We've got a rental firm that hires robots out to schools for a week at a time, and they want a tracked base with a six-servo arm and a gripper. We'd build 1,500 a year. Pupils will drive it into walls, jam the arm and hold the gripper still, indoors on dusty floors. A jam mustn't burn anything out, and one switch has to kill all motion. The firm repairs units on a bench with hand tools.

It travels in a crate 360 x 360 mm inside and 330 mm high, and should stay under 4.5 kg with batteries. It should do 0.6 m/s on the flat, climb a 15 degree ramp and get over a 25 mm door sill. The arm has to hold 80 g stretched right out, pick things off the floor 80 mm ahead of the tracks and swing 80 degrees to either side to set them down. It should grip anything from a 2 mm coin to a 45 mm block.

The firm stocks servos of several strengths in one standard case: 40.7 x 19.7 mm, ear holes on 49.5 x 10 mm, 25-tooth spline, with disc horns that have four M3 holes on a 14 mm circle. Every arm joint must take that case. Their chargers are for three-cell 11.1 V lithium packs, which must come out without tools. Schools bolt on their own sensors with that same 14 mm pattern, so leave places for three across the front. We're a sheet-metal shop with a small mill and lathe. We have no mould tooling and nobody who welds thin aluminium.

**Design reasoning**

**What the brief asks of the machine**

I take x to the rear and z up from the floor. Four load cases settle most sizes.

- Ramp: 4.5 kg × 9.81 × sin 15° = 11.4 N of track pull, plus rolling drag.
- Arm level with 80 g at the tips.
- A 20 N knock on the claw, my own figure for school use.
- A drop onto one wheel at 5 g: 4.5 × 9.81 × 5 = 220 N.

Stretched upright, the arm would stand over 500 mm high, so it must fold to fit the crate.

**Main choices**

| Choice | Taken | Alternative | Why the alternative loses |
|---|---|---|---|
| Arm's base | 75 × 95 × 10 mm ball bearing; the servo gives torque only | Arm on the servo's spline | The knock gives 20 × 0.374 = 7.5 N m. The hollow spline (5.4 mm root, 3 mm bore, 14 mm³) would see about 530 MPa, and brass yields |
| Shoulder | One 4 N m servo | Two standard 1.08 N m servos | A third of their joint stall torque is 0.72 N m; the joint needs 1.24 |
| Wheels | On bolts from one inboard plate | Between two plates | It fits the width, but adds two plates that the bolts, at about 130 MPa in a drop, don't need |
| Hull | Two decks between side plates, open front and rear | Closed box | The packs would need a door to come out |
| Supply | A pack each for tracks and arm | One shared pack | A stalled arm draws 13.9 A at 6 V, or 83 W, and would pull the drive's voltage down |

**Tracks that can be opened on the bench**

Each side has four wheels on the ground over 234 mm and one raised in the nose, its axle 55 mm up, so a 25 mm sill meets the sloping run. A wheel is two 8 × 24 × 8 mm ball bearings on an M8 bolt. The drop bends the bolt by 220 N × 16 mm = 3.5 N m, about 130 MPa at the thread root. The 2 mm plate is the softer part there.

Slots with 5 mm of travel at the nose axle and 3 mm at the rear one set the slack. The plate stands 3 mm inboard of the track.

The sprocket has 18 teeth for 9 mm links, so 260 rpm gives 18 × 9 × 260 / 60 = 702 mm/s. Its pin circle has a 25.9 mm radius. The motors' rated 0.16 N m gives 6.2 N a side, 12.3 N in all. The current limit, 1.14 A a motor, allows 0.29 N m, or 22 N in all.

Turning on the spot with friction of 0.4 takes 0.4 × 35 × 0.234 / 4 = 0.82 N m, or 3 N a track.

**An arm that holds itself up**

The links are 105 and 100 mm, and 159 mm from wrist to fingertips: 364 mm from the shoulder. The load asks 0.08 × 9.81 × 0.364 = 0.29 N m of the shoulder. The arm's own 0.51 kg, centred about 0.19 m out, adds 0.95 N m. I allow a third of stall torque for steady use.

| Joint | Needs, N m | A third of stall, N m |
|---|---|---|
| Base, across the 15° ramp | 1.30 × sin 15° = 0.34 | 0.36 |
| Shoulder | 1.24 | 1.33 |
| Elbow | 0.67 (estimate) | 0.87 |
| Wrist pitch | 0.27 (estimate) | 0.36 |
| Roll | 0.02 | 0.36 |
| Grip | 0.27, set by current | 0.36 |

At shoulder, elbow and wrist a folded holder carries the servo by its ears, and a fork, 52 mm wide inside, straddles it. One leg is screwed to the horn. The other turns on a 3 × 8 × 4 mm flanged bearing, so the spline takes little bending.

Arm and load weigh 5.8 N, centred 72 mm ahead of the front ground wheels: 0.42 N m of tipping. The remaining 30 N, if centred mid-track, holds it down with 3.5 N m.

**The turntable stack**

Two fixed rings clamp the bearing's outer race and two discs its inner race. Four M4 × 80 screws carry the stack above the deck. The servo comes up from below on a plate with 0.5 mm of float each way. Its spline finds the horn, and then the nuts are tightened. A 3 mm riser lifts the arm over the M4 heads.

**A claw that stays parallel**

Simple hinged jaws would lean apart on a 45 mm block and could push it out. Here two meshed cranks, 30 mm long, and guide links keep the fingers parallel. The jaws open 2 × 30 × (sin 63° − sin 3°) = 50 mm. Closing stops at 0.5 A, a quarter of stall: 0.27 / (2 × 0.03) = 4.5 N a jaw.

Pivots are reamed to 3.03 mm because the finger multiplies their play, to an estimated 3.9 mm at the jaw. The servo may go 4° past shut, which takes up 4.2 mm.

**Pieces and how they are made**

At 1,500 a year laser cutting and folding need no dedicated dies. Folded pieces are 5052-H32, which takes an inside radius of one thickness.

| Pieces | Material | Process and what it asks |
|---|---|---|
| Decks, holders, forks, brackets, trays | 5052-H32, 2 mm | Laser, fold at 2 mm radius; bearing and clinch seats drilled afterwards, those of bearings and studs also reamed |
| Turntable rings, discs, plates; sprockets | 5052-H32, 1.5 to 3 mm | Laser; clinch-nut seats reamed |
| Side plates, claw plate, finger plates, cranks, links | 6061-T6, 2 mm | Laser; claw pivots reamed in a jig |
| Claw flange | 6061-T6 | Milled |
| Claw posts | 6061-T6 | Turned, tapped through |
| Sprocket hubs, idler bush | Brass C360 | Turned |
| Pack pads | Foam, 3 mm | Die-cut |
| Boards | FR4 | Etched, populated |

Servos, horns, gear motors, bearings, tracks of glass-filled nylon on steel pins, packs, switch, connectors and screws are bought.

**Power, jams and leads**

A two-pole switch at the rear cuts both packs. The arm pack has a 10 A fuse and three 6 V, 5 A converters for two servos each. Each servo has a current monitor and a resettable fuse, so a blocked joint can be eased off.

Arm leads run down the far side, close past the joints. The free lengths between the ties at shoulder and turntable are long enough for the base's half turn and too short to reach a track. Motor and switch plugs differ, so they can't be swapped.

**Assembly and service**

1. Motors and turntable go on the upper deck; boards, trays and switch on the lower.
2. Side plates with their wheels join the decks.
3. Sprockets go on, and each track is opened at one pin, laid round and closed.
4. Arm, claw and leads follow, with each servo centred before its horn goes on.

A pack is unstrapped, lifted 10 mm over its tray's end and taken out at the front.

**Check against the brief**

| Target | Verdict |
|---|---|
| Crate 360 × 360 × 330 mm | Met without the brakes: about 320 long and 290 high folded, 320 wide over the sprocket screws |
| Under 4.5 kg | Met: 3.55 kg, which leaves 0.95 kg for the four brakes |
| 0.6 m/s | To be tested: 0.7 m/s before track drag |
| 15° ramp | To be tested: 11.4 N leaves 0.9 N of the motors' rated pull for drag, which is unknown, as is nylon's grip; with more drag, their heat on a long climb must be worked out |
| 25 mm sill | To be tested |
| 80 g stretched out | Met without brakes: shoulder at 31% of stall; with them, and for heat in a long hold, to be tested |
| Floor, 80 mm ahead | Met: about 100 mm |
| 80° each side | Met: 90° |
| 45 mm block | Met: 50 mm |
| 2 mm coin | To be tested: from the coin on, the servo can close 6.2 mm further, against an estimated 3.9 mm of play |
| Standard servo case, all joints | Met: six, on 49.5 × 10 mm ear holes |
| 11.1 V packs out without tools | Met: a strap and a plug each |
| Three sensor places | Met: three 14 mm patterns on each deck |
| One switch kills all motion | Missed in part: it cuts every drive, but a raised arm then sags |
| Jams | To be tested with the controller's limits; a jammed track motor takes 6 W and needs a time limit too |
| Driving into walls | Not shown: 4.5 kg at 0.7 m/s brings 1.1 J; what the nose axles and a stretched arm can take must be worked out |
| Bench repair | Missed for pressed bearings and clinched parts, which need a press, and for the motors' and switch's soldered leads; the rest comes apart with hand tools. Forks, holders, trays, the turntable's lower disc, motors and switch are therefore supplied as spares with these parts and their plugged leads fitted, which makes each spare dearer; the firm has yet to be asked |
| 1,500 a year, no moulds or welds | No moulds or welds: met. Volume not shown: 10,500 turned and 1,500 milled pieces a year must be timed on the lathe and mill |

The arm has no brake or spring and sags when switched off; across a ramp it also swings round. Before release, base, shoulder, elbow and wrist each need a brake that holds more than the joint's load, the brakes' weight included, and closes when the power goes or the joint stands still, so that the servos bear that weight only on the move. With 0.15 kg each at elbow and wrist, the shoulder then lifts 1.24 + 0.15 × 9.81 × (0.105 + 0.205) = 1.70 N m, under half of stall, 2 N m, where the controller takes it for blocked; whether brakes so light can stop a falling arm is to be checked. The model doesn't have these four brakes yet.

Open until release:
- The roll servo's spline carries the claw alone: about 170 MPa in the 20 N knock. Unless its brass is shown to bear that, it needs a steel-geared servo.
- The sprocket hangs on the motor shaft, so side knocks reach the gearbox, whose permitted shaft load must be found.
- The elbow servo holds 2.6 / 0.259 = 10 N at the tips. If its gears don't give way in a 20 N knock from above, the forearm's angle bracket bends: 20 × 0.232 = 4.6 N m over 14.5 mm³ is 320 MPa, and 5052-H32 yields at about 190. It must become 3 mm thick, for 142 MPa.
- A hard drop may bend a side plate at an axle, which needs stiffening.
- The side plates' lower edges are 10 mm above the floor. If they catch on the sill, they must be cut higher between the axles.
- Motors and servos are not sealed against dust, and need covers or sealed types.

design.py (build123d, millimetres) builds the pieces and their assembly, and ends with product, the parts list, where each made piece names the folder of its shop programs. Its other words: bodies: what moves as one, the first standing still; joins: how the copies of a body hold; joints: a tree, each at 0 in the pose drawn; loops: pins that close a linkage; couples: gears, screws, belts and cables; rolls: how it runs on the floor; cables: drawn only; order: each copy with the way it comes from, and how far; show: about six seconds of the product at work; along: threaded on before the wire is fixed; yearly: how many are made in a year; spec: the ratings, loads, sizes and flows of such a product; drives: what moves each axis; tools: tool points with their payload. Part 1 of 3:

FILE: design.py
"""Tracked chassis with a six-servo arm. x runs to the rear, the noses and the claw point to -x."""

import math
from collections import defaultdict

from build123d import *


SHEET, BEND_R = 2, 2  # all sheet, and its inside bend radius
BEND = SHEET + BEND_R  # from an outer face to where its bend ends
M3_HOLE, M4_HOLE, M8_HOLE = 3.2, 4.2, 8.4
HORN_PCD, HORN_HOLE = 14, 8  # the pattern of a 25-tooth disc horn, repeated on brackets and decks

# Track
TRACK_Y, TRACK_W, PITCH = 135, 45, 9
PIN_D, PIN_L = 2, 38
KNUCKLE_R, KNUCKLE_W, KNUCKLE_PITCH = 2.2, 7, 7.7
TREAD, TREAD_W, LUG_R = 4, 2.2, 2.2  # the tread bar: height under the pins, its width and its round ends
GUIDE_H, GUIDE_ROWS = 2.5, ((-18.6, 1.2), (0, 2.4), (18.6, 1.2))  # guide horns, place and width: the wheels run between two rows

# Wheels: two 628 bearings on an M8 bolt
WHEEL_BORE, WHEEL_D, WHEEL_W = 8, 24, 8
WHEEL_Z = TREAD + KNUCKLE_R + WHEEL_D / 2
ROAD_X, ROAD_PITCH = -103, 78
ROAD_WHEELS = [(ROAD_X + k * ROAD_PITCH, WHEEL_Z) for k in range(4)]
NOSE_WHEEL = (-132, 55)
NOSE_BACK, NOSE_AHEAD = 1, 4  # the nose axle's travel in its slot takes up 7.9 mm of track
REAR_TRAVEL = 3  # the rear axle's slot takes up 4.4 mm more, so that the two span more than a link
WHEELS = [NOSE_WHEEL, *ROAD_WHEELS]
AXLE_L, AXLE_SPACER, AXLE_SPACER_D = 40, 8, 13  # the spacer bears on the inner ring only, and holds the side plate 3 inboard of the track's lugs

# Sprocket and motor
SPROCKET = (65, 114)
TEETH, TOOTH_TIP_R, TOOTH_TIP_W = 18, 28, 1.2
PIN_CIRCLE_R = PITCH / 2 / math.sin(math.pi / TEETH)
LUG_CIRCLE_R = PITCH / 2 / math.tan(math.pi / TEETH)
SPROCKET_GAP, SPROCKET_TIES_R = 40, 12
HUB_AF, HUB_L, HUB_CHAMFER, HUB_SET_SCREW = 14, 45, 0.4, 7.4  # the hub's hexagon and length, the chamfer at its bore's mouth, and how far up the set screw sits
HUB_PLAY = 0.4  # across the flats in the inner disc, more than drawn bar, laser cut and anodising scatter together
HUB_PILOT, HUB_UNREAMED, SHAFT_CHAMFER = 5.8, 0.5, 0.6  # the shaft's chamfer clears what the reamer leaves
HUB_THREAD, HUB_DRILLED, TAP_DRILL, SET_SCREW_L = 10, 13, 3.3, 5  # M4
MOTOR_D, GEARBOX_L, CAN_D, CAN_L = 28, 24, 27.7, 38
ADAPTER_L, ADAPTER_NOTCHES = 4, 8  # the ring between gearbox and motor, and the notches in its rim
SHAFT_D, SHAFT_FLAT, SHAFT_L, FLAT_L, BOSS_D, MOTOR_PCD, MOTOR_THREAD = 6, 5.5, 16, 12, 16, 22, 5
TERMINAL_R = 9
MOTOR_Y = 106  # outer face of the motor bracket
HUB_BORE_DEPTH = MOTOR_Y - SHEET + SHAFT_L - (TRACK_Y + SPROCKET_GAP / 2 - HUB_L)  # pushed home on the shaft's end, the sprocket is in line with the track
MOUNT_TOP_D, MOUNT_W, MOUNT_FOOT = 32, 46, 26  # the upright widens to its foot
MOUNT_HOLES = [(x, y) for x in (-10, 10) for y in (11, 21)]

# Hull
PLATE_Y, PLATE_RIM, NOSE_RIM = 107.5, 8, 6.3  # inner face of a side plate; its edge round the axles, and round the nose slot's end
PLATE_TOP = [(105, 83), (42, 83), (24, 108), (9, 108)]  # cut down round the sprocket
DECK_Z, LOWER_DECK_Z, FLANGE = 86, 39, 14
DECK_FRONT, DECK_FRONT_Y, DECK_REAR, DECK_REAR_Y = -50, 72, 153, 85
FLANGE_FROM, FLANGE_TO = -20, 98
FLANGE_SCREWS, FLANGE_SCREW_DOWN = (0, 78), 9.7
SENSOR_X, SENSOR_Y = -35, 71
CABLE_HOLE, CABLE_HOLE_D = (54, 34), 20
GROMMET_BORE, GROMMET_D, GROMMET_LIP = 16, 23, 1.5  # in the far hole, where the arm's leads slide
SLOT_L, SLOT_Y, SLOT_X, CROSS_SLOT_X, TIE_HOLE_X = 15, 27, 116, 141, 128
LEAD_HOLE, LEAD_HOLE_D = (146, 41), 6
DECK_TIE = (102, 10)  # where the shoulder servo's lead is tied down, close behind the turntable

# Turntable, on a 6815 bearing
TABLE_X, TABLE_Z, TABLE_D, RING_BORE, DISC_D = 29, 160, 120, 89, 82
SLEW_BORE, SLEW_D, SLEW_W = 75, 95, 10
POST_R = SLEW_D / 2 + 2.1  # the M4 posts centre the outer race
DISC_SCREW_R = SLEW_BORE / 2 - 1.6  # the M3 screws centre the inner race
STANDOFF_L = 15
CENTRING_HOLE = 5  # the servo plate floats 0.5 on the posts until the spline has centred it
SPLINE_FLOAT = 0.5  # the base horn has no centre screw and stands so far off the spline's end
HORN_SPACER_T = SHEET - SPLINE_FLOAT
RISER_L, RISER_FRONT, RISER_BACK, RISER_T = 44, 12, 21, 3  # lifts the upper arm and its lead clear of the posts' heads

# Standard servo: z = 0 under the ears, the output on z, the lead at +x
SERVO_L, SERVO_W, SERVO_UP, SERVO_DOWN, SERVO_OFF = 40.7, 19.7, 10, 27, 10.1
EAR_SPAN, EAR_T, EAR_X, EAR_Y, EAR_HOLE = 54.5, 2.5, 24.75, 5, 4.4
EAR_HOLES = [(x - SERVO_OFF, y) for x in (-EAR_X, EAR_X) for y in (-EAR_Y, EAR_Y)]
COLLAR_D, COLLAR_TOP, SPLINE_D, SPLINE_TOP, SPLINE_TEETH = 13, 11.9, 5.9, 15.9, 25
LEAD_Z = 4 - SERVO_DOWN
HORN_D, HORN_T, HORN_FACE, HORN_SEAT = 20, 2.5, 17.5, 16.8

# Arm brackets
U_INSIDE, U_W, U_REACH = 52, 25, 52.5
HOLDER_L, HOLDER_LIP, HOLDER_WALL_L, HOLDER_H = 58.4, 4, 45, 26
AXIS_H, TAB_W, WING_HOLES = 14.5, 8.5, (12, 22)
HOLDER_MID = U_INSIDE / 2 - HORN_FACE  # from the ears back to the middle of the U
ELBOW_L = 47.5  # from the elbow to the forearm's U
L_LONG, L_SHORT = 38.5, 29
PIVOT_BORE, PIVOT_D, PIVOT_W, PIVOT_FLANGE_D, PIVOT_FLANGE_T = 3, 8, 4, 9.5, 0.9  # F693
PIVOT_SEAT, SEAT_CHAMFER, CLINCH_HOLE, PIVOT_POST = 7.99, 0.3, 4.2, 3
HOLDER_WALL = U_INSIDE + SHEET + PIVOT_FLANGE_T - PIVOT_W - PIVOT_POST - HORN_FACE  # the bearing's flange lies on the U's leg, its inner ring on the post
SHOULDER_TIE, UPPER_ARM_TIE, FOREARM_TIE = 16, 44, 58  # where the leads are tied to the far legs
POST_TIE_Z = 115  # and where to the turntable's far post, under the servo plate
TIE_W, TIE_T, TIE_IN_HOLE = 2.5, 0.6, 1  # a tie's section, and how far off a hole's middle it bears

# Claw: y forward from the roll horn, z square to its plate
FOOT_T, LUG_L, LUG_W, LUG_T, LUG_CORNER, LUG_SCREW = 3, 12.5, 18, 2.5, 3, (5, 8.5)
GEAR_MODULE, GEAR_TEETH, GEAR_ANGLE, GEAR_BACKLASH = 2, 14, 25, 0.25
GEAR_X, GEAR_Y, GEAR_BODY_R = GEAR_MODULE * GEAR_TEETH / 2, 26, 13
GUIDE_X, GUIDE_AHEAD, CRANK_L = 5, 22, 30
TIP_SCREW, FINGER_L, JAW_L, FINGER_LEAN = 29, 35, 11, 1.5
PIVOT_HOLE, END_PLAY = 3.03, 0.1  # reamed: near shut, a finger turns the play of its pivots into five times as much at the jaw
CLOSE_HOLE = 3.1  # for the clamped M3 screws that set the gears' centres
CLAW_SHUT, CLAW_OPEN = 3, 60  # the cranks' angle from straight ahead as the jaws meet, and their travel from there: the jaws open 50
CLAW_SQUEEZE = 4  # the most that the servo is sent past shut, to take up about 4 mm of play at the jaws; it stops closing once its current shows a grip
CLAW_POST, CLAW_POST_D = 10, 6
SPIGOT_D, SPIGOT_L, SPIGOT_CHAMFER = 4.25, 2.4, 0.3  # the posts enter the servo's ears, and so set the gears' centres
CRANK_Z = HORN_FACE - EAR_T - CLAW_POST - SHEET / 2
IDLER_BORE, JOURNAL_D, BUSH_FOOT_D, BUSH_CHAMFER = 5, 4.95, 9, 0.3  # the idler crank turns on a bush that is clamped to the plate
BUSH_FOOT, BUSH_L = CRANK_Z - SHEET / 2, CRANK_Z + SHEET / 2 + END_PLAY

# Electrics, all between the decks
BOARD_T, BOARD_POST, BOARD_EDGE = 1.6, 10, 4
SERVO_BOARD, SERVO_BOARD_AT = (94, 92), (94, 42)
MOTOR_BOARD, MOTOR_BOARD_AT = (64, 44), (96, -70)
PACKS = {"Arm pack": ((30, 62, 22), (8, 51)), "Chassis pack": ((35, 75, 25), (25, -26))}  # size, place: each lies lengthwise in a tray, and is lifted out over its front end
TRAY_H, TRAY_STUD_IN, STUD_D, STUD_L = 15, 10, 3, 10  # the studs stand so far in from the pack's ends, their heads flush under the pad
PAD_T, PAD_W, PAD_R, FLOOR_PAD_L = 3, 28, 2, 60  # self-adhesive foam under each pack and at both its ends
PACK_Z = SHEET + PAD_T
END_PAD_H = TRAY_H - PACK_Z
PACK_LEADS_DOWN = 3.5  # the leads leave so far under the pack's top, well above the tray's end
STRAP_W, STRAP_T, STRAP_SLOT = 15, 1, 3
POWER_D, LEAD_D, SIGNAL_D = 2.2, 1.3, 1.1  # 16, 22 and 26 AWG
SWITCH_AT, SWITCH_Z, SWITCH_BRACKET, SWITCH_FEET = (147, -26), 22, (40, 20, 40), [(-12, 13), (12, 13)]
# Connectors: ways, pitch, pin, hole in the board, length, width, height of the header's bar and of the plug
CONNECTORS = {"Servo": (3, 2.54, 0.7, 1, 7.9, 2.6, 2.5, 14), "Pack": (2, 5, 1.6, 1.8, 10.2, 5.2, 4, 11), "Power": (2, 3.96, 1.4, 1.7, 7.9, 7, 3.2, 10), "Link": (5, 2.5, 0.7, 0.95, 13, 4.4, 2, 7),
              "Motor": (2, 2.5, 0.7, 1, 5.5, 4.4, 2, 7), "Balance": (4, 2.5, 0.7, 0.95, 10.5, 4.4, 2, 7)}
# What is plugged in where: the connector, its middle on the board, and the angle of its row
SERVO_RAILS = {8: ("base", "grip"), -11: ("elbow", "wrist"), -30: ("roll", "shoulder")}  # each converter's place across the board, and the two servos on it
SERVO_SOCKETS = {"pack": ("Pack", -40, 21.5, -90), "switch": ("Power", -32.8, -39.5, 0), "link": ("Link", -11.8, 20.3, 0),
                 **{name: ("Servo", 39.5, y + off, 90) for y, names in SERVO_RAILS.items() for name, off in zip(names, (5.5, -4))}}
MOTOR_SOCKETS = {"pack": ("Pack", -26, -6.5, 90), "switch": ("Power", -14.5, 15.5, 0), "link": ("Link", 5, 17, 0), "near": ("Motor", 25, 7, 90), "far": ("Motor", 25, -7, 90)}
PLUG_GRIP, SOCKET_BACK, SOCKET_WALL = 4, 8, 0.7  # a socket on a lead: what stands out of the plug, and the socket's solid end and wall
PACK_JOINT_X, PACK_JOINT_SIDE = 4, 27  # each pack's plug lies on its far side, and its leads let it come out with the pack
ROCKER_SWITCH_L = 31  # rim length, in front of the panel
ROCKER_SWITCH_W = 25  # rim width
ROCKER_SWITCH_RIM = 2.2  # rim thickness
ROCKER_SWITCH_CUT_L = 28.5  # cut-out length
ROCKER_SWITCH_CUT_W = 22  # cut-out width
ROCKER_SWITCH_PANEL_MIN = 0.8  # thinnest panel
ROCKER_SWITCH_PANEL_MAX = 3  # thickest panel
ROCKER_SWITCH_DEPTH = 17  # body depth behind the panel's front, without the tabs
ROCKER_SWITCH_TILT = 8  # tilt of the rocker to either side
ROCKER_SWITCH_TAB_W = 6.3  # width of the push-on tabs
ROCKER_SWITCH_TAB_L = 9  # length of the tabs
ROCKER_SWITCH_TABS = [[0, -5.5], [0, 5.5], [10, -5.5], [10, 5.5]]  # tabs' places, x and y

BASE_ANGLE, UPPER_ARM_ANGLE, FOREARM_ANGLE, WRIST_ANGLE = 5, 3, 140, 182

UP = (Align.CENTER, Align.CENTER, Align.MIN)
DOWN = (Align.CENTER, Align.CENTER, Align.MAX)


def polar(r, angle):
    return r * math.cos(math.radians(angle)), r * math.sin(math.radians(angle))


def circle_of(r, count, start=0):
    return [polar(r, start + k * 360 / count) for k in range(count)]


def flipped(points):
    """The same points, for a place that is turned over about x."""
    return [(x, -y) for x, y in points]


HORN_SCREWS = circle_of(HORN_PCD / 2, 4)
POSTS = circle_of(POST_R, 4)
DISC_SCREWS = circle_of(DISC_SCREW_R, 4, 45)
SPROCKET_TIES = circle_of(SPROCKET_TIES_R, 3, 60)
MOTOR_SCREWS = circle_of(MOTOR_PCD / 2, 4, 45)
HOLDER_FEET = [(x, y) for x in (-SERVO_OFF, SERVO_OFF) for y in (-HORN_PCD / 2, HORN_PCD / 2)]


def holes(points, d):
    """A sketch of like holes."""
    with BuildSketch(mode=Mode.PRIVATE) as sketch:
        with Locations(*points):
            Circle(d / 2)
    return sketch.sketch


def horn_holes(*centres, middle=HORN_HOLE):
    """A sketch of the horn's pattern at each centre."""
    return holes(centres, middle) + holes([(x + u, y + v) for x, y in centres for u, v in HORN_SCREWS], M3_HOLE)


def bar(a, ra, b, rb):
    """A sketch of two round ends and the straight flanks between them."""
    way = math.degrees(math.atan2(b[1] - a[1], b[0] - a[0]))
    flank = math.degrees(math.acos((ra - rb) / math.dist(a, b)))
    on = lambda centre, r, angle: Vector(centre) + Vector(polar(r, way + angle))
    with BuildSketch(mode=Mode.PRIVATE) as sketch:
        with BuildLine():
            Line(on(a, ra, -flank), on(b, rb, -flank))
            ThreePointArc(on(b, rb, -flank), on(b, rb, 0), on(b, rb, flank))
            Line(on(b, rb, flank), on(a, ra, flank))
            ThreePointArc(on(a, ra, flank), on(a, ra, 180), on(a, ra, -flank))
        make_face()
    return sketch.sketch


def rounded(corners, radius):
    """A sketch of a polygon, its corners listed anticlockwise, with one radius or one for each."""
    with BuildSketch(mode=Mode.PRIVATE) as sketch:
        with BuildLine():
            Polyline(*corners, close=True)
        make_face()
        for corner, r in zip(corners, radius if isinstance(radius, list) else [radius] * len(corners)):
            if r:
                fillet(sketch.vertices().sort_by_distance((*corner, 0))[0], r)
    return sketch.sketch


def channel(left, right, high):
    """A sketch of folded sheet seen along its bends: a web on y = 0 between two outer faces, and a leg up at each."""
    outside = rounded([(left, 0), (right, 0), (right, high), (left, high)], [BEND, BEND, 0, 0])
    return outside - rounded([(left + SHEET, SHEET), (right - SHEET, SHEET), (right - SHEET, high), (left + SHEET, high)], [BEND_R, BEND_R, 0, 0])


# ---------------------------------------------------------------- chassis


def make_side_plate():
    """Drawn as it stands: x along the robot, y up."""
    front, rear, nose = ROAD_WHEELS[0], ROAD_WHEELS[-1], (NOSE_WHEEL[0] - NOSE_AHEAD, NOSE_WHEEL[1])
    with BuildPart() as plate:
        with BuildSketch():
            add(bar(nose, NOSE_RIM, front, PLATE_RIM))
            add(bar(front, PLATE_RIM, rear, PLATE_RIM))
            corners = [nose, front, rear, tangent_point(PLATE_TOP[0], rear, PLATE_RIM, 1), *PLATE_TOP, tangent_point(PLATE_TOP[-1], nose, NOSE_RIM, -1)]
            add(rounded(corners, [0, 0, 0, 0, 3, 10, 3, 10, 0]))
            add(holes(ROAD_WHEELS[:-1], M8_HOLE), mode=Mode.SUBTRACT)
            with Locations((nose[0] + (NOSE_AHEAD + NOSE_BACK) / 2, nose[1])):
                SlotCenterToCenter(NOSE_AHEAD + NOSE_BACK, M8_HOLE, mode=Mode.SUBTRACT)
            with Locations(rear):
                SlotCenterToCenter(REAR_TRAVEL, M8_HOLE, mode=Mode.SUBTRACT)
            add(holes([(x, z - FLANGE_SCREW_DOWN) for x in FLANGE_SCREWS for z in (DECK_Z, LOWER_DECK_Z)], M3_HOLE), mode=Mode.SUBTRACT)
        extrude(amount=SHEET)
    return plate.part


def tangent_point(point, centre, r, side):
    """Where a line from the point touches the circle."""
    toward = math.degrees(math.atan2(point[1] - centre[1], point[0] - centre[0]))
    x, y = polar(r, toward - side * math.degrees(math.acos(r / math.dist(point, centre))))
    return centre[0] + x, centre[1] + y


def deck(cutouts):
    """A deck with its show face on z = 0 and its flanges up; it is fitted the other way up."""
    edge = PLATE_Y - BEND
    side = [(DECK_FRONT, DECK_FRONT_Y), (FLANGE_FROM, edge - 1), (FLANGE_FROM, PLATE_Y), (FLANGE_TO, PLATE_Y), (FLANGE_TO, edge - 1), (DECK_REAR, DECK_REAR_Y)]
    with BuildPart() as part:
        with BuildSketch(Plane.YZ):
            add(channel(-PLATE_Y, PLATE_Y, FLANGE))
        extrude(amount=DECK_REAR, both=True)
        with BuildSketch():
            add(rounded([(x, -y) for x, y in side] + side[::-1], [2, 0, 0, 0, 0, 2] * 2))
            add(horn_holes(*[(SENSOR_X, y) for y in (-SENSOR_Y, 0, SENSOR_Y)]), mode=Mode.SUBTRACT)
            add(cutouts, mode=Mode.SUBTRACT)
        extrude(amount=FLANGE, mode=Mode.INTERSECT)
        with BuildSketch(Plane.XZ):
            add(holes([(x, FLANGE_SCREW_DOWN) for x in FLANGE_SCREWS], M3_HOLE))
        extrude(amount=PLATE_Y, both=True, mode=Mode.SUBTRACT)
    return part.part


def make_upper_deck():
    with BuildSketch() as cutouts:
        add(holes([(TABLE_X + x, y) for x, y in POSTS], M4_HOLE))
        with Locations((TABLE_X + SERVO_OFF, 0)):
            RectangleRounded(SERVO_L + 0.5, SERVO_W + 0.5, 1)
        add(holes([(TABLE_X - x, y) for x, y in EAR_HOLES], M4_HOLE))
        add(holes(flipped([(DECK_TIE[0], DECK_TIE[1] + side * (SOCKET_W / 2 + TIE_IN_HOLE)) for side in (-1, 1)]), M3_HOLE))
        for side in (-1, 1):
            add(holes([(SPROCKET[0] + x, side * (MOTOR_Y - y)) for x, y in MOUNT_HOLES], M3_HOLE))
            add(holes([(CABLE_HOLE[0], side * CABLE_HOLE[1])], CABLE_HOLE_D))
            add(holes([(LEAD_HOLE[0], side * LEAD_HOLE[1])], LEAD_HOLE_D))
            add(holes([(TIE_HOLE_X, side * SLOT_Y)], M3_HOLE))
            with Locations((SLOT_X, side * SLOT_Y)):
                SlotOverall(SLOT_L, M3_HOLE)
            with Locations((CROSS_SLOT_X, side * SLOT_Y)):
                SlotOverall(SLOT_L, M3_HOLE, rotation=90)
    return deck(cutouts.sketch)


def make_lower_deck():
    """With the holes for boards, packs and switch."""
    with BuildSketch() as cutouts:
        for size, (x, y) in ((SERVO_BOARD, SERVO_BOARD_AT), (MOTOR_BOARD, MOTOR_BOARD_AT)):
            add(holes(flipped([(x + u, y + v) for u, v in board_screws(size)]), M3_HOLE))
        add(holes(flipped([(SWITCH_AT[0] - v, SWITCH_AT[1] + u) for u, v in SWITCH_FEET]), M3_HOLE))
        for name, ((wide, _, _), (x, y)) in PACKS.items():
            add(holes(flipped([(x + u, y + v) for u, v in tray_studs(name)]), M3_HOLE))
            with Locations((x, -y)), GridLocations(0, wide + STRAP_SLOT, 1, 2):
                SlotCenterToCenter(STRAP_W + 1, STRAP_SLOT)
    return deck(cutouts.sketch)


def make_motor_bracket():
    """The foot on z = 0, the upright's outer face on y = 0."""
    high = SPROCKET[1] - DECK_Z
    with BuildPart() as bracket:
        with BuildSketch(Plane.YZ):
            add(channel(0, 2 * MOUNT_FOOT, high + MOUNT_W))
        extrude(amount=MOUNT_W / 2, both=True)
        with BuildSketch():
            add(rounded([(-MOUNT_W / 2, 0), (MOUNT_W / 2, 0), (MOUNT_W / 2, MOUNT_FOOT), (-MOUNT_W / 2, MOUNT_FOOT)], [0, 0, 3, 3]))
            add(holes(MOUNT_HOLES, M3_HOLE), mode=Mode.SUBTRACT)
        extrude(amount=high + MOUNT_W, mode=Mode.INTERSECT)
        with BuildSketch(Plane.XZ):
            flank = [(MOUNT_W / 2, 0), (MOUNT_W / 2, BEND + 1), tangent_point((MOUNT_W / 2, BEND + 1), (0, high), MOUNT_TOP_D / 2, -1)]
            Polygon(*flank, *[(-x, z) for x, z in flank[::-1]], align=None)
            with Locations((0, high)):
                Circle(MOUNT_TOP_D / 2)
                Circle(BOSS_D / 2 + 0.1, mode=Mode.SUBTRACT)
            add(holes([(x, high + y) for x, y in MOTOR_SCREWS], M3_HOLE), mode=Mode.SUBTRACT)
        extrude(amount=-MOUNT_FOOT, mode=Mode.INTERSECT)
    return bracket.part


def sprocket(middle):
    """A disc with a seat for one link's lug on +x."""
    seat_r = LUG_R + 0.15
    seat = LUG_CIRCLE_R - LUG_R + seat_r
    tip = 180 / TEETH - math.degrees(TOOTH_TIP_W / 2 / TOOTH_TIP_R)
    with BuildPart() as disc:
        with BuildSketch():
            Circle(TOOTH_TIP_R)
            with BuildSketch(mode=Mode.PRIVATE) as gap:
                with Locations((seat, 0)):
                    Circle(seat_r)
                flanks = [tangent_point(polar(TOOTH_TIP_R, s * tip), (seat, 0), seat_r, -s) for s in (-1, 1)]
                Polygon(flanks[0], polar(TOOTH_TIP_R, -tip), (TOOTH_TIP_R + 2, 0), polar(TOOTH_TIP_R, tip), flanks[1], align=None)
            with PolarLocations(0, TEETH):
                add(gap.sketch, mode=Mode.SUBTRACT)
            add(holes(SPROCKET_TIES, M3_HOLE), mode=Mode.SUBTRACT)
            add(middle, mode=Mode.SUBTRACT)
        extrude(amount=SHEET)
    return disc.part


def hexagon(af):
    """A sketch with flats facing +-x."""
    with BuildSketch(mode=Mode.PRIVATE) as sketch:
        RegularPolygon(af / 2, 6, major_radius=False, rotation=30)
    return sketch.sketch


def make_inner_sprocket():
    return sprocket(hexagon(HUB_AF + HUB_PLAY))  # keyed on the hub's hexagon


def make_outer_sprocket():
    return sprocket(holes([(0, 0)], M4_HOLE))


def make_sprocket_hub():
    """The motor shaft enters at z = 0 and stops on the bore's flat floor; the set screw bears on its flat from +x."""
    with BuildPart() as hub:
        extrude(hexagon(HUB_AF), amount=HUB_L)
        with BuildSketch(Plane.XZ):
            r, point = SHAFT_D / 2, math.tan(math.radians(31))
            reamed = HUB_BORE_DEPTH - HUB_UNREAMED
            Polygon((0, 0), (r + HUB_CHAMFER, 0), (r, HUB_CHAMFER), (r, reamed), (HUB_PILOT / 2, reamed), (HUB_PILOT / 2, HUB_BORE_DEPTH), (0, HUB_BORE_DEPTH), align=None)
            core, drilled = TAP_DRILL / 2, HUB_L - HUB_DRILLED
            Polygon((0, HUB_L), (0, drilled - core * point), (core, drilled), (core, HUB_L - HUB_THREAD), (2, HUB_L - HUB_THREAD), (2, HUB_L), align=None)
        revolve(axis=Axis.Z, mode=Mode.SUBTRACT)
        with Locations(Plane.YZ.offset(HUB_AF / 2) * Pos(0, HUB_SET_SCREW)):
            Cylinder(2, HUB_AF / 2, align=DOWN, mode=Mode.SUBTRACT)
    return hub.part


# ---------------------------------------------------------------- turntable


def flat(outline, *cutouts, thick=SHEET):
    """A flat piece of sheet."""
    with BuildPart() as part:
        with BuildSketch():
            add(outline)
            for cutout in cutouts:
                add(cutout, mode=Mode.SUBTRACT)
        extrude(amount=thick)
    return part.part


def disc(d):
    return holes([(0, 0)], d)


def make_bearing_ring():
    return flat(disc(TABLE_D), disc(RING_BORE), holes(POSTS, M4_HOLE))


def make_servo_plate():
    with BuildSketch() as window:
        with Locations((-SERVO_OFF, 0)):
            RectangleRounded(SERVO_L + 0.6, SERVO_W + 0.6, 1)
    return flat(disc(TABLE_D), window.sketch, holes(POSTS, CENTRING_HOLE), holes(EAR_HOLES, M4_HOLE))


def make_top_disc():
    return flat(disc(DISC_D), holes(DISC_SCREWS + HOLDER_FEET, M3_HOLE))


def make_drive_disc():
    return flat(disc(DISC_D), holes(DISC_SCREWS, CLINCH_HOLE), horn_holes((0, 0)))


def make_horn_spacer():
    return flat(disc(HORN_D + 2), horn_holes((0, 0)), thick=HORN_SPACER_T)


def make_shoulder_riser():
    outline = rounded([(-RISER_L / 2, -RISER_BACK), (RISER_L / 2, -RISER_BACK), (RISER_L / 2, RISER_FRONT), (-RISER_L / 2, RISER_FRONT)], 4)
    return flat(outline, holes(HOLDER_FEET, M3_HOLE), thick=RISER_T)


# ---------------------------------------------------------------- arm


def make_servo_holder():
    """The base on z = 0; the servo's ears lie on the two tabs at y = 0, and the pivot sits in the back wall."""
    end, tab, wall, back = HOLDER_L / 2, HOLDER_L / 2 - TAB_W, HOLDER_WALL_L / 2, HOLDER_WALL + SHEET
    relief, wing = tab - SHEET, back - BEND - 1
    side = [(relief, -HOLDER_LIP), (relief, BEND + 1), (tab, BEND + 1), (tab, 0), (end, 0), (end, wing), (wall, wing), (wall, back)]
    with BuildPart() as holder:
        with BuildSketch(Plane.YZ):
            add(channel(0, back, HOLDER_H))
        extrude(amount=end, both=True)
        Box(2 * tab, 2 * BEND, HOLDER_H, align=UP, mode=Mode.SUBTRACT)
        Box(2 * relief, 2 * HOLDER_LIP, SHEET, align=UP)
        with BuildSketch():
            add(rounded(side + [(-x, y) for x, y in side[::-1]], [3, 0.8, 0.8, 0, 0, 3, 0, 0, 0, 0, 3, 0, 0, 0.8, 0.8, 3]))
            add(horn_holes((-SERVO_OFF, HOLDER_MID), (SERVO_OFF, HOLDER_MID)), mode=Mode.SUBTRACT)
            add(holes([(0, 20)], HORN_HOLE), mode=Mode.SUBTRACT)
            add(holes([(s * x, y) for s in (-1, 1) for x, y in ((HORN_PCD / 2, 21), *[(EAR_X, y) for y in WING_HOLES])], M3_HOLE), mode=Mode.SUBTRACT)
        extrude(amount=HOLDER_H, mode=Mode.INTERSECT)
        fillet(holder.edges().filter_by(Axis.Y).group_by(Axis.Z)[-1], 2.5)
        with BuildSketch(Plane.XZ):
            add(holes([(x + SERVO_OFF, AXIS_H + y) for x, y in EAR_HOLES], M4_HOLE))
        extrude(amount=-SHEET, mode=Mode.SUBTRACT)
        with BuildSketch(Plane.XZ.offset(-back)):
            add(horn_holes((-SERVO_OFF, AXIS_H), (SERVO_OFF, AXIS_H), middle=CLINCH_HOLE))
        extrude(amount=SHEET, mode=Mode.SUBTRACT)
    return holder.part


def make_u_bracket():
    """The web on z = 0, the joint's axis along x at U_REACH."""
    half = U_INSIDE / 2 + SHEET
    with BuildPart() as bracket:
        with BuildSketch(Plane.XZ):
            add(channel(-half, half, U_REACH + U_W))
        extrude(amount=U_W / 2, both=True)
        with BuildSketch(Plane.YZ):
            SlotCenterToCenter(2 * U_REACH, U_W, rotation=90)
            add(horn_holes((0, U_REACH), middle=PIVOT_SEAT), mode=Mode.SUBTRACT)
            add(holes([(0, U_REACH * k / 3) for k in (1, 2)], M3_HOLE), mode=Mode.SUBTRACT)
        extrude(amount=half, both=True, mode=Mode.INTERSECT)
        extrude(horn_holes((0, 0)), amount=SHEET, mode=Mode.SUBTRACT)
        chamfer(bracket.edges().filter_by(GeomType.CIRCLE).filter_by(lambda e: math.isclose(2 * e.radius, PIVOT_SEAT) and math.isclose(abs(e.arc_center.X), half)), SEAT_CHAMFER)
    return bracket.part


def make_l_bracket():
    """The long leg on z = 0 along +x, the short leg's outer face on x = 0."""
    with BuildPart() as bracket:
        with BuildSketch(Plane.XZ):
            add(channel(0, 2 * L_LONG, L_SHORT))
        extrude(amount=U_W / 2, both=True)
        with BuildSketch():
            add(rounded([(0, -U_W / 2), (L_LONG, -U_W / 2), (L_LONG, U_W / 2), (0, U_W / 2)], [0, 3, 3, 0]))
            add(horn_holes((ELBOW_L - 2 * SERVO_OFF, 0)), mode=Mode.SUBTRACT)
        extrude(amount=L_SHORT, mode=Mode.INTERSECT)
        fillet(bracket.edges().filter_by(Axis.X).group_by(Axis.Z)[-1], 3)
        with BuildSketch(Plane.YZ):
            add(horn_holes((0, SHEET + AXIS_H)))
        extrude(amount=SHEET, mode=Mode.SUBTRACT)
    return bracket.part


# ---------------------------------------------------------------- claw

LUG_SCREWS = [(s * LUG_SCREW[0], LUG_SCREW[1]) for s in (-1, 1)]
GUIDE_PIVOTS = [(s * GUIDE_X, GEAR_Y + GUIDE_AHEAD) for s in (-1, 1)]
IDLER = (-GEAR_X, GEAR_Y)
CLAW_POSTS = [(GEAR_X - x, GEAR_Y + y) for x, y in EAR_HOLES]
SCREW_POCKET_D, SCREW_POCKET = 7, 2  # room for the horn's centre screw


def make_claw_flange():
    """The face that lies on the horn is z = 0; the claw plate is screwed under the lug, at -y."""
    with BuildPart() as flange:
        Cylinder(HORN_D / 2, FOOT_T, align=UP)
        with BuildSketch(Plane.XY.offset(FOOT_T)):
            with Locations((0, (SHEET + LUG_T) / 2)):
                Rectangle(LUG_W, LUG_T)
        extrude(amount=LUG_L - FOOT_T)
        fillet(flange.edges().filter_by(Axis.Y).group_by(Axis.Z)[-1], LUG_CORNER)
        extrude(holes(HORN_SCREWS[1::2], M3_HOLE), amount=FOOT_T, mode=Mode.SUBTRACT)
        Cylinder(SCREW_POCKET_D / 2, SCREW_POCKET, align=UP, mode=Mode.SUBTRACT)
        with BuildSketch(Plane.XZ):
            add(holes(LUG_SCREWS, M3_HOLE))
        extrude(amount=-HORN_D, mode=Mode.SUBTRACT)
    return flange.part


def make_claw_plate():
    nose, rail, tip = GUIDE_PIVOTS[1][1] + 4.5, 9, CLAW_POSTS[0][0] + 4.5
    neck, root = LUG_W / 2 + 0.5, FOOT_T + 0.5
    corners = [(-neck, root), (neck, root), (neck, 10), (19, GEAR_Y - rail), (tip, GEAR_Y - rail), (tip, GEAR_Y + rail), (neck + 3, GEAR_Y + rail), (neck, nose),
               (-neck, nose), (-neck - 3, GEAR_Y + rail), (-GEAR_X - rail, GEAR_Y + rail), (-GEAR_X - rail, GEAR_Y - 7), (-neck, 10)]
    with BuildSketch() as window:
        with Locations((GEAR_X + 11, GEAR_Y)):
            RectangleRounded(36, 12, 2)
    outline = rounded(corners, [1, 1, 4, 6, 3, 3, 3, 4, 4, 3, 7, 7, 4])
    return flat(outline, window.sketch, holes(LUG_SCREWS, M3_HOLE), holes(GUIDE_PIVOTS, PIVOT_HOLE), holes([IDLER, *CLAW_POSTS], CLOSE_HOLE))


def stepped(bore, foot_d, foot, pin_d, length, lead_in):
    """A turned sleeve that stands on z = 0, with a thinner, chamfered end."""
    with BuildPart() as part:
        Cylinder(foot_d / 2, foot, align=UP)
        Cylinder(pin_d / 2, length, align=UP)
        chamfer(part.edges().group_by(Axis.Z)[-1], lead_in)
        Cylinder(bore / 2, length, align=UP, mode=Mode.SUBTRACT)
    return part.part


def make_claw_post():
    """Tapped M3 right through. The spigot also stops the washer, so that the ear isn't crushed."""
    return stepped(3, CLAW_POST_D, CLAW_POST, SPIGOT_D, CLAW_POST + SPIGOT_L, SPIGOT_CHAMFER)


def make_idler_bush():
    return stepped(CLOSE_HOLE, BUSH_FOOT_D, BUSH_FOOT, JOURNAL_D, BUSH_L, BUSH_CHAMFER)


def gear_tooth():
    """A sketch of one stub involute tooth on +x."""
    pitch, angle = GEAR_X, math.radians(GEAR_ANGLE)
    base, tip, root = pitch * math.cos(angle), pitch + 0.85 * GEAR_MODULE, pitch - 1.25 * GEAR_MODULE
    involute = lambda a: math.tan(a) - a
    half = lambda r: math.degrees((math.pi * GEAR_MODULE - GEAR_BACKLASH) / 4 / pitch + involute(angle) - involute(math.acos(base / r)))
    with BuildSketch(mode=Mode.PRIVATE) as tooth:
        with BuildLine():
            for s in (-1, 1):
                Line(polar(root, s * half(base)), polar(base, s * half(base)))
                ThreePointArc(*[polar(r, s * half(r)) for r in (base + 1e-9, pitch, tip)])
            Line(polar(tip, -half(tip)), polar(tip, half(tip)))
            Line(polar(root, -half(base)), polar(root, half(base)))
        make_face()
    return tooth.sketch


def crank(toward, teeth, middle):
    """The arm points to +y and the teeth face the other crank, toward +x or -x."""
    step = 360 / GEAR_TEETH
    with BuildSketch() as outline:
        Circle(GEAR_BODY_R)
        with Locations((toward * GEAR_BODY_R, 0)):
            Rectangle(2 * GEAR_BODY_R, 3 * GEAR_BODY_R, mode=Mode.SUBTRACT)
        Circle(GEAR_X - 1.1 * GEAR_MODULE)
        add(bar((0, 0), 6.5, (0, CRANK_L), 4))
        for k in teeth:
            add(gear_tooth(), rotation=90 - toward * (90 + k * step))
    return flat(outline.sketch, disc(middle), holes(HORN_SCREWS[1::2], M3_HOLE), holes([(0, CRANK_L)], PIVOT_HOLE))


def make_drive_crank():
    return crank(-1, range(-1, 4), SCREW_POCKET_D)


def make_idler_crank():
    return crank(1, [k + 0.5 for k in range(-2, 3)], IDLER_BORE)


def make_guide_link():
    ends = [(0, 0), (0, CRANK_L)]
    return flat(bar(ends[0], 2.5, ends[1], 2.5) + holes(ends, 7.4), holes(ends, PIVOT_HOLE))


FINGER_HEEL = (GEAR_X - GUIDE_X, -GUIDE_AHEAD)


def make_finger_plate():
    """The guide link's pivot is the origin and the jaw faces -x; three make a finger."""
    jaw, back, tip = -GUIDE_X - FINGER_LEAN, 5.5, -FINGER_LEAN
    corners = [(-0.5, 0), (back, -8), (tip + back, FINGER_L - 6), (tip + 0.5, FINGER_L), (jaw, FINGER_L), (jaw, FINGER_L - JAW_L), (tip - 0.5, FINGER_L - JAW_L - 3.5)]
    heel = bar((0, 0), 4.4, FINGER_HEEL, 4) + bar((1.5, 6), 3.3, FINGER_HEEL, 4)
    return flat(rounded(corners, [0, 0, 6, 3, 1, 1, 2]) + heel, holes([(0, 0), FINGER_HEEL], PIVOT_HOLE), holes([(tip, TIP_SCREW)], M3_HOLE))


# ---------------------------------------------------------------- electrics


def board_screws(size):
    return [(u * (size[0] / 2 - BOARD_EDGE), v * (size[1] / 2 - BOARD_EDGE)) for u in (-1, 1) for v in (-1, 1)]


def row(kind):
    """A connector's pins, along x."""
    ways, pitch = CONNECTORS[kind][:2]
    return [((k - (ways - 1) / 2) * pitch, 0) for k in range(ways)]


def board(size, sockets):
    with BuildPart() as part:
        with BuildSketch():
            RectangleRounded(*size, 2)
            add(holes(board_screws(size), M3_HOLE), mode=Mode.SUBTRACT)
            for kind, x, y, angle in sockets.values():
                with Locations(Location((x, y), angle)):
                    add(holes(row(kind), CONNECTORS[kind][3]), mode=Mode.SUBTRACT)
        extrude(amount=BOARD_T)
    return part.part


def make_servo_board():
    return board(SERVO_BOARD, SERVO_SOCKETS)


def make_motor_board():
    return board(MOTOR_BOARD, MOTOR_SOCKETS)


def make_switch_bracket():
    """The foot on z = 0, the upright's outer face on y = 0."""
    wide, foot, high = SWITCH_BRACKET
    with BuildPart() as bracket:
        with BuildSketch(Plane.YZ):
            add(channel(0, 2 * foot, high))
        extrude(amount=wide / 2, both=True)
        with BuildSketch():
            add(rounded([(-wide / 2, 0), (wide / 2, 0), (wide / 2, foot), (-wide / 2, foot)], [0, 0, 3, 3]))
            add(holes(SWITCH_FEET, M3_HOLE), mode=Mode.SUBTRACT)
        extrude(amount=high, mode=Mode.INTERSECT)
        fillet(bracket.edges().filter_by(Axis.Y).group_by(Axis.Z)[-1], 3)
        with Locations((0, 0, SWITCH_Z)):
            Box(ROCKER_SWITCH_CUT_L + 0.2, 2 * SHEET, ROCKER_SWITCH_CUT_W, mode=Mode.SUBTRACT)  # the cut-out of a 31 x 25 rocker switch
    return bracket.part


def keyed(kind, grow=0):
    """A sketch of a plug's section, which two cut corners key."""
    long, wide = CONNECTORS[kind][4:6]
    with BuildSketch(mode=Mode.PRIVATE) as sketch:
        Rectangle(long + 2 * grow, wide + 2 * grow)
        chamfer(sketch.vertices().group_by(Axis.Y)[-1], wide / 5)
    return sketch.sketch


def header(kind):
    """It stands on the board at z = 0, with a wall behind the plug's flat side."""
    _, _, pin, _, long, wide, high, _ = CONNECTORS[kind]
    with BuildPart() as part:
        extrude(keyed(kind), amount=high)
        with Locations((0, -wide / 2 - 0.1, 0)):
            Box(long, 0.8, high + 4, align=(Align.CENTER, Align.MAX, Align.MIN))
            Box(long, 0.4, high, align=UP)
        with BuildSketch(Plane.XY.offset(-3)):
            add(holes(row(kind), pin))
        extrude(amount=3 + high + 5)
    return part.part


def plug(kind):
    """Its mouth on z = 0; the wires leave at the top."""
    with BuildPart() as part:
        extrude(keyed(kind), amount=CONNECTORS[kind][7])
        extrude(holes(row(kind), CONNECTORS[kind][2]), amount=6, mode=Mode.SUBTRACT)
    return part.part


def lead_socket(kind):
    """The plug's mouth stops on z = 0; the wires leave at the bottom."""
    depth = CONNECTORS[kind][7] - PLUG_GRIP
    with BuildPart() as socket:
        with BuildSketch(Plane.XY.offset(depth)):
            add(keyed(kind, SOCKET_WALL))
        extrude(amount=-depth - SOCKET_BACK)
        extrude(keyed(kind, 0.1), amount=depth, mode=Mode.SUBTRACT)
        extrude(holes(row(kind), CONNECTORS[kind][2]), amount=5)
    return socket.part


def pack(name):
    with BuildPart() as part:
        Box(*PACKS[name][0], align=UP)
        fillet(part.edges(), 2)
    return part.part


def tray_studs(name):
    return [(end * (PACKS[name][0][1] / 2 - TRAY_STUD_IN), 0) for end in (-1, 1)]


def tray(name):
    """The floor on z = 0, along x. Both ends are bent up, and stop the pack fore and aft."""
    wide, long, _ = PACKS[name][0]
    end = long / 2 + PAD_T + SHEET
    with BuildPart() as part:
        with BuildSketch(Plane.XZ):
            add(channel(-end, end, TRAY_H))
        extrude(amount=wide / 2, both=True)
        fillet(part.edges().filter_by(Axis.X).group_by(Axis.Z)[-1], 3)
        extrude(holes(tray_studs(name), STUD_D), amount=SHEET, mode=Mode.SUBTRACT)
    return part.part


def make_arm_pack_tray():
    return tray("Arm pack")


def make_chassis_pack_tray():
    return tray("Chassis pack")


def pad(long):
    with BuildPart() as part:
        with BuildSketch():
            RectangleRounded(long, PAD_W, PAD_R)
        extrude(amount=PAD_T)
    return part.part


def make_floor_pad():
    return pad(FLOOR_PAD_L)


def make_end_pad():
    return pad(END_PAD_H)


def band(corners, radius, thick, wide):
    """A closed strap about the z axis, drawn tight round the corners."""
    with BuildPart() as part:
        with BuildSketch():
            inside = rounded(corners, radius)
            offset(inside, thick)
            add(inside, mode=Mode.SUBTRACT)
        extrude(amount=wide / 2, both=True)
    return part.part


def strap(name):
    """Round a pack, its tray and the deck under it, with y up from the pack's underside."""
    (wide, _, high), low = PACKS[name][0], -PACK_Z - SHEET
    return band([(-wide / 2, low), (wide / 2, low), (wide / 2, high), (-wide / 2, high)], [0.1, 0.1, 2, 2], STRAP_T, STRAP_W)


def make_arm_tie():
    """Round a U-bracket's leg, whose inner face is x = 0, and the leads outside it."""
    return band([(0, -U_W / 2), (SHEET, -U_W / 2), (12, -5), (12, 5), (SHEET, U_W / 2), (0, U_W / 2)], [0.1, 0.1, 3, 3, 0.1, 0.1], TIE_T, TIE_W)


SOCKET_W, SOCKET_T = (size + 2 * SOCKET_WALL for size in CONNECTORS["Servo"][4:6])


def wing_tie(thick, wide):
    """Through a hole in a holder's wing, whose end is x = 0, and round what stands on edge there."""
    hole = EAR_X + TIE_IN_HOLE - HOLDER_L / 2
    return band([(hole, 0), (thick, 0), (thick, wide), (0, wide), (hole, SHEET)], 0.1, TIE_T, TIE_W)


def make_socket_tie():
    """Holds the grip servo's socket on the wrist."""
    return wing_tie(SOCKET_T, SOCKET_W)


def make_turntable_tie():
    """Holds the shoulder servo's lead on the turntable."""
    return wing_tie(LEAD_D, 3 * LEAD_D)


def make_deck_tie():
    """Through two holes of the upper deck, whose face is y = 0: over the shoulder servo's lead above it, and round its extension's socket below."""
    half, lead, low = SOCKET_W / 2, 1.5 * LEAD_D, -SHEET - SOCKET_T
    return band([(-half, low), (half, low), (half, 0.2), (lead, LEAD_D), (-lead, LEAD_D), (-half, 0.2)], 0.1, TIE_T, TIE_W)


def make_post_tie():
    """Round an M4 post on the z axis, and the arm's four extensions, which lie two by two at +y."""
    r, half, top = 2, 4.2, 4.9
    apex = -r * math.sqrt(2)
    return band([(0, apex), (half, half + apex), (half, top), (-half, top), (-half, half + apex)], [r, 1, 0.1, 0.1, 1], TIE_T, TIE_W)


def make_grommet():
    """The deck's underside is z = 0."""
    with BuildPart() as grommet:
        add(ring(GROMMET_BORE, GROMMET_D, SHEET + 2 * GROMMET_LIP, -GROMMET_LIP))
        fillet(grommet.edges().filter_by(GeomType.CIRCLE), 0.7)
        add(ring(CABLE_HOLE_D, GROMMET_D + 1, SHEET), mode=Mode.SUBTRACT)
    return grommet.part


def make_rocker_switch_housing():
    with BuildPart() as housing:
        with Locations((0, 0, ROCKER_SWITCH_RIM / 2)):
            Box(ROCKER_SWITCH_L, ROCKER_SWITCH_W, ROCKER_SWITCH_RIM)
        fillet(housing.edges().filter_by(Axis.Z), 1)
        chamfer(housing.faces().sort_by(Axis.Z)[-1].edges(), 0.5)
        with Locations((0, 0, -ROCKER_SWITCH_DEPTH / 2)):
            Box(ROCKER_SWITCH_CUT_L - 0.3, ROCKER_SWITCH_CUT_W - 0.3, ROCKER_SWITCH_DEPTH)
        with BuildSketch(Plane.XZ):  # snap wedges at both ends; their slopes take every panel thickness
            end = ROCKER_SWITCH_CUT_L / 2 - 0.2
            Polygon((end, -ROCKER_SWITCH_PANEL_MIN), (end + 0.75, -ROCKER_SWITCH_PANEL_MAX - 0.4), (end, -ROCKER_SWITCH_DEPTH * 0.65), align=None)
            mirror(about=Plane.YZ)
        extrude(amount=ROCKER_SWITCH_CUT_W * 0.22, both=True)
        with Locations((0, 0, -2.5 - ROCKER_SWITCH_L / 10)):  # well for the rocker
            Box(ROCKER_SWITCH_CUT_L - 2.3, ROCKER_SWITCH_CUT_W - 1.7, ROCKER_SWITCH_L, align=(Align.CENTER, Align.CENTER, Align.MIN), mode=Mode.SUBTRACT)
        with Locations(Location((0, 0, ROCKER_SWITCH_RIM / 2), (90, 0, 0))):
            Cylinder(0.65, ROCKER_SWITCH_CUT_W - 0.8, mode=Mode.SUBTRACT)  # the rocker's pivots snap in here
        with Locations(*[(x, y, -ROCKER_SWITCH_DEPTH - ROCKER_SWITCH_TAB_L / 2) for x, y in ROCKER_SWITCH_TABS]):
            Box(0.8, ROCKER_SWITCH_TAB_W, ROCKER_SWITCH_TAB_L)
        with Locations(*[Location((x, y, -ROCKER_SWITCH_DEPTH - ROCKER_SWITCH_TAB_L * 0.6), (0, 90, 0)) for x, y in ROCKER_SWITCH_TABS]):
            Cylinder(ROCKER_SWITCH_TAB_W / 7, 2, mode=Mode.SUBTRACT)
    return housing.part


def make_rocker_switch_rocker():
    r, slope = ROCKER_SWITCH_CUT_L / 2 - 1.3, math.tan(math.radians(ROCKER_SWITCH_TILT))
    top = ROCKER_SWITCH_RIM / 2 + 0.3  # height of the V's bottom above the pivot
    with BuildPart() as level:
        with BuildSketch(Plane.XZ):
            Circle(r)
            Polygon((0, top), (r, top + r * slope), (r, -2), (-r, -2), (-r, top + r * slope), align=None, mode=Mode.INTERSECT)
        extrude(amount=ROCKER_SWITCH_CUT_W / 2 - 1, both=True)
        with Locations(Location((0, 0, 0), (90, 0, 0))):
            Cylinder(0.6, ROCKER_SWITCH_CUT_W - 0.9)
        with BuildSketch(Plane(Location((0.55 * r, 0, top + 0.55 * r * slope), (0, -ROCKER_SWITCH_TILT, 0)))):
            Rectangle(r * 0.4, 0.6)  # I: on
        extrude(amount=-0.2, mode=Mode.SUBTRACT)
        with BuildSketch(Plane(Location((-0.55 * r, 0, top + 0.55 * r * slope), (0, ROCKER_SWITCH_TILT, 0)))):
            Circle(r * 0.2)  # O: off
            Circle(r * 0.2 - 0.5, mode=Mode.SUBTRACT)
        extrude(amount=-0.2, mode=Mode.SUBTRACT)
    with BuildPart() as rocker:
        with Locations(Location((0, 0, ROCKER_SWITCH_RIM / 2), (0, -ROCKER_SWITCH_TILT, 0))):
            add(level.part)
    return rocker.part

# ---------------------------------------------------------------- bought units


def make_servo_case():
    with BuildPart() as case:
        with BuildSketch(Plane.XZ):
            left, right = -SERVO_OFF - SERVO_L / 2, SERVO_L / 2 - SERVO_OFF
            add(rounded([(left, -SERVO_DOWN), (right, -SERVO_DOWN), (right, SERVO_UP), (left + 2, SERVO_UP), (left, SERVO_UP - 3)], [1, 1, 3.5, 0, 0]))
        extrude(amount=SERVO_W / 2, both=True)
        with BuildSketch(Plane.XY.offset(-SERVO_DOWN)):
            with Locations((-SERVO_OFF, 0)):
                RectangleRounded(SERVO_L + 0.2, SERVO_W + 0.2, 1.5)
        extrude(amount=SERVO_DOWN + SERVO_UP, mode=Mode.INTERSECT)
        with BuildSketch(Plane.XY.offset(-2), Plane.XY.offset(6 - SERVO_DOWN)):  # seams between lid, middle and floor
            with Locations((-SERVO_OFF, 0)):
                Rectangle(SERVO_L + 1, SERVO_W + 1)
                RectangleRounded(SERVO_L - 0.6, SERVO_W - 0.6, 1.2, mode=Mode.SUBTRACT)
        extrude(amount=0.3, mode=Mode.SUBTRACT)
        with BuildSketch():
            with Locations((-SERVO_OFF, 0)):
                RectangleRounded(EAR_SPAN, SERVO_W - 1, 1.5)
            add(holes(EAR_HOLES, EAR_HOLE), mode=Mode.SUBTRACT)
        extrude(amount=EAR_T)
        with BuildSketch(Plane.XY.offset(SERVO_UP)):
            add(bar((0, 0), COLLAR_D / 2, (-9, 0), 4))
        extrude(amount=COLLAR_TOP - SERVO_UP)
        with Locations((0, 0, COLLAR_TOP)):
            Cylinder(SPLINE_D / 2 + 0.05, 6, align=DOWN, mode=Mode.SUBTRACT)
        with Locations((right, 0, LEAD_Z)):
            Box(3, 6.5, 3.5)  # the lead's grommet
        with BuildSketch(Plane.XY.offset(-SERVO_DOWN)):  # the four case screws, sunk in the floor
            with Locations((-SERVO_OFF, 0)), GridLocations(SERVO_L - 6, SERVO_W - 5.5, 2, 2):
                Circle(2)
                Circle(1.6, mode=Mode.SUBTRACT)
        extrude(amount=1, mode=Mode.SUBTRACT)
    return case.part


def spline(play=0):
    """A sketch of the 25-tooth output spline."""
    with BuildSketch(mode=Mode.PRIVATE) as sketch:
        Polygon(*[polar(SPLINE_D / 2 + play - 0.25 * (k % 2), k * 180 / SPLINE_TEETH) for k in range(2 * SPLINE_TEETH)], align=None)
    return sketch.sketch


def make_servo_output():
    with BuildPart() as output:
        with Locations((0, 0, COLLAR_TOP)):
            Cylinder(SPLINE_D / 2, 5.9, align=DOWN)
        with BuildSketch(Plane.XY.offset(COLLAR_TOP)):
            add(spline())
        extrude(amount=SPLINE_TOP - COLLAR_TOP)
        with Locations((0, 0, SPLINE_TOP)):
            Cylinder(1.5, 6, align=DOWN, mode=Mode.SUBTRACT)
    return output.part


def make_servo_horn():
    with BuildPart() as horn:
        with Locations((0, 0, HORN_FACE)):
            Cylinder(HORN_D / 2, HORN_T, align=DOWN)
            Cylinder(4.5, HORN_FACE - COLLAR_TOP - 0.5, align=DOWN)
            CounterBoreHole(M3_HOLE / 2, 3.1, HORN_FACE - HORN_SEAT)
            with Locations(*HORN_SCREWS):
                Cylinder(1.5, HORN_T, align=DOWN, mode=Mode.SUBTRACT)
        with BuildSketch(Plane.XY.offset(COLLAR_TOP)):
            add(spline(0.02))
        extrude(amount=SPLINE_TOP - COLLAR_TOP, mode=Mode.SUBTRACT)
    return horn.part


def make_gear_motor():
    """The gearbox face on z = 0, the motor below."""
    end = -GEARBOX_L - CAN_L
    with BuildPart() as motor:
        Cylinder(MOTOR_D / 2, GEARBOX_L - 0.6, align=DOWN)
        chamfer(motor.edges().filter_by(GeomType.CIRCLE), 0.4)
        Cylinder(CAN_D / 2 - 1, GEARBOX_L, align=DOWN)
        with Locations((0, 0, -GEARBOX_L)):
            Cylinder(CAN_D / 2, CAN_L, align=DOWN)
        fillet(motor.edges().group_by(Axis.Z)[0], 1)
        add(ring(CAN_D - 0.8, MOTOR_D + 1, 0.4, ADAPTER_L - GEARBOX_L), mode=Mode.SUBTRACT)
        with Locations((0, 0, -GEARBOX_L)), PolarLocations(MOTOR_D / 2, ADAPTER_NOTCHES):
            Box(2, 2.5, 2, align=UP, mode=Mode.SUBTRACT)
        Cylinder(BOSS_D / 2, SHEET, align=UP)
        with Locations((0, 0, end)):
            Cylinder(4.5, 2, align=DOWN)
            with Locations((-TERMINAL_R, 0), (TERMINAL_R, 0)):
                Box(0.5, 2.5, 5, align=DOWN)
        extrude(holes(MOTOR_SCREWS, 3), amount=-MOTOR_THREAD, mode=Mode.SUBTRACT)
        Cylinder(SHAFT_D / 2 + 0.03, 16, mode=Mode.SUBTRACT)
    return motor.part


def make_motor_shaft():
    with BuildPart() as shaft:
        with Locations((0, 0, SHAFT_L)):
            Cylinder(SHAFT_D / 2 - 0.01, SHAFT_L + 7.9, align=DOWN)
        chamfer(shaft.edges().group_by(Axis.Z)[-1], SHAFT_CHAMFER)
        with Locations((SHAFT_FLAT, 0, SHAFT_L)):
            Box(SHAFT_D, SHAFT_D, FLAT_L, align=DOWN, mode=Mode.SUBTRACT)
    return shaft.part


def ring(bore, outside, high, start=0):
    with BuildPart() as part:
        with BuildSketch(Plane.XY.offset(start)):
            Circle(outside / 2)
            Circle(bore / 2, mode=Mode.SUBTRACT)
        extrude(amount=high)
    return part.part


def outer_race(inner_race, lip, outside, wide, flange=None):
    """The outer ring of a ball bearing with its shields, which lie 0.4 below the faces."""
    with BuildPart() as race:
        add(ring(lip, outside, wide))
        chamfer(race.edges().filter_by(GeomType.CIRCLE).sort_by(SortBy.RADIUS)[-2:], 0.2)
        add(ring(inner_race + 0.1, lip, wide - 0.8, 0.4))
        if flange:
            add(ring(lip, flange[0], flange[1], wide - flange[1]))
    return race.part


def make_wheel_inner_ring():
    return ring(WHEEL_BORE, 13.5, WHEEL_W)


def make_wheel_outer_ring():
    return outer_race(13.5, 20, WHEEL_D, WHEEL_W)


def make_pivot_inner_ring():
    return ring(PIVOT_BORE, 4.6, PIVOT_W)


def make_pivot_outer_ring():
    return outer_race(4.6, 6.8, PIVOT_D, PIVOT_W, (PIVOT_FLANGE_D, PIVOT_FLANGE_T))


def make_slew_inner_ring():
    return ring(SLEW_BORE, SLEW_BORE + 5, SLEW_W)


def make_slew_outer_ring():
    return ring(SLEW_D - 5, SLEW_D, SLEW_W)


def make_slew_seals():
    return ring(SLEW_BORE + 5.1, SLEW_D - 5, SLEW_W - 0.8, 0.4)


# ---------------------------------------------------------------- standard parts

PAN_HEADS = {3: (5.6, 2.4), 4: (8, 3.1)}
ACROSS_FLATS, NUT_H = {3: 5.5, 4: 7, 8: 13}, {3: 2.4, 4: 3.2, 8: 6.8}
WASHER_T = 0.5


def pan_screw(d, length):
    across, high = PAN_HEADS[d]
    with BuildPart() as screw:
        Cylinder(across / 2, high, align=UP)
        fillet(screw.edges().group_by(Axis.Z)[-1], high / 2)
        Cylinder(d / 2, length, align=DOWN)
        with BuildSketch(Plane.XY.offset(high)):
            Rectangle(0.55 * across, 0.13 * across)
            Rectangle(0.13 * across, 0.55 * across)
        extrude(amount=-0.6 * high, mode=Mode.SUBTRACT)
    return screw.part


def nut(d, high, sides=6):
    with BuildPart() as part:
        with BuildSketch():
            RegularPolygon(ACROSS_FLATS[d] / 2, sides, major_radius=False, rotation=45 if sides == 4 else 0)
            Circle(d / 2, mode=Mode.SUBTRACT)
        extrude(amount=high)
    return part.part


def standoff(d, length, thread):
    """A brass hexagon standoff, tapped from both ends."""
    with BuildPart() as part:
        Cylinder(0.59 * ACROSS_FLATS[d], length, align=UP)
        chamfer(part.edges().filter_by(GeomType.CIRCLE), 0.08 * ACROSS_FLATS[d])
        extrude(hexagon(ACROSS_FLATS[d]), amount=length, mode=Mode.INTERSECT)
        with Locations((0, 0, 0), (0, 0, length - thread)):
            Cylinder(d / 2, thread, align=UP, mode=Mode.SUBTRACT)
    return part.part


def lock_nut():
    with BuildPart() as part:
        add(nut(3, 2.4))
        add(ring(3, 5.2, 1.6, 2.4))
    return part.part


def clinch_nut():
    with BuildPart() as part:
        add(ring(3, 6.3, 1.5))
        add(ring(3, CLINCH_HOLE, 0.9, -0.9))
    return part.part


def clinch_stud():
    with BuildPart() as stud:
        Cylinder(STUD_D / 2, STUD_L, align=UP)
        chamfer(stud.edges().group_by(Axis.Z)[-1], 0.35)
    return stud.part


def hexagon_bolt(d, length):
    with BuildPart() as bolt:
        with BuildSketch():
            RegularPolygon(ACROSS_FLATS[d] / 2, 6, major_radius=False)
        extrude(amount=5.3)
        Cylinder(d / 2, length, align=DOWN)
    return bolt.part


def set_screw(d, length):
    with BuildPart() as screw:
        Cylinder(d / 2, length, align=DOWN)
        extrude(hexagon(d / 2), amount=-0.4 * length, mode=Mode.SUBTRACT)
    return screw.part


SPRING_WASHERS = {3: (3.1, 5.6, 1), 4: (4.1, 7, 1.2), 8: (8.1, 12.7, 2)}  # DIN 7980


def spring_washer(d):
    bore, outside, thick = SPRING_WASHERS[d]
    with BuildPart() as washer:
        add(ring(bore, outside, thick))
        with Locations(Location((outside / 2, 0, thick / 2), (30, 0, 0))):
            Box(outside / 2, 0.25, 4 * thick, mode=Mode.SUBTRACT)
    return washer.part


# ---------------------------------------------------------------- the track


def wrap(pins, centre, toward, side):
    """Adds links that touch the wheel at centre, until the next one can head for the circle toward = (centre, radius)."""
    while True:
        pin = pins[-1]
        onto, away = [Vector(tangent_point(pin, c, r, side)) - Vector(pin) for c, r in ((centre, WHEEL_D / 2 + KNUCKLE_R), toward)]
        clear = side * onto.cross(away).Z >= 0
        pins.append(tuple(Vector(pin) + (away if clear else onto).normalized() * PITCH)[:2])
        if clear:
            return
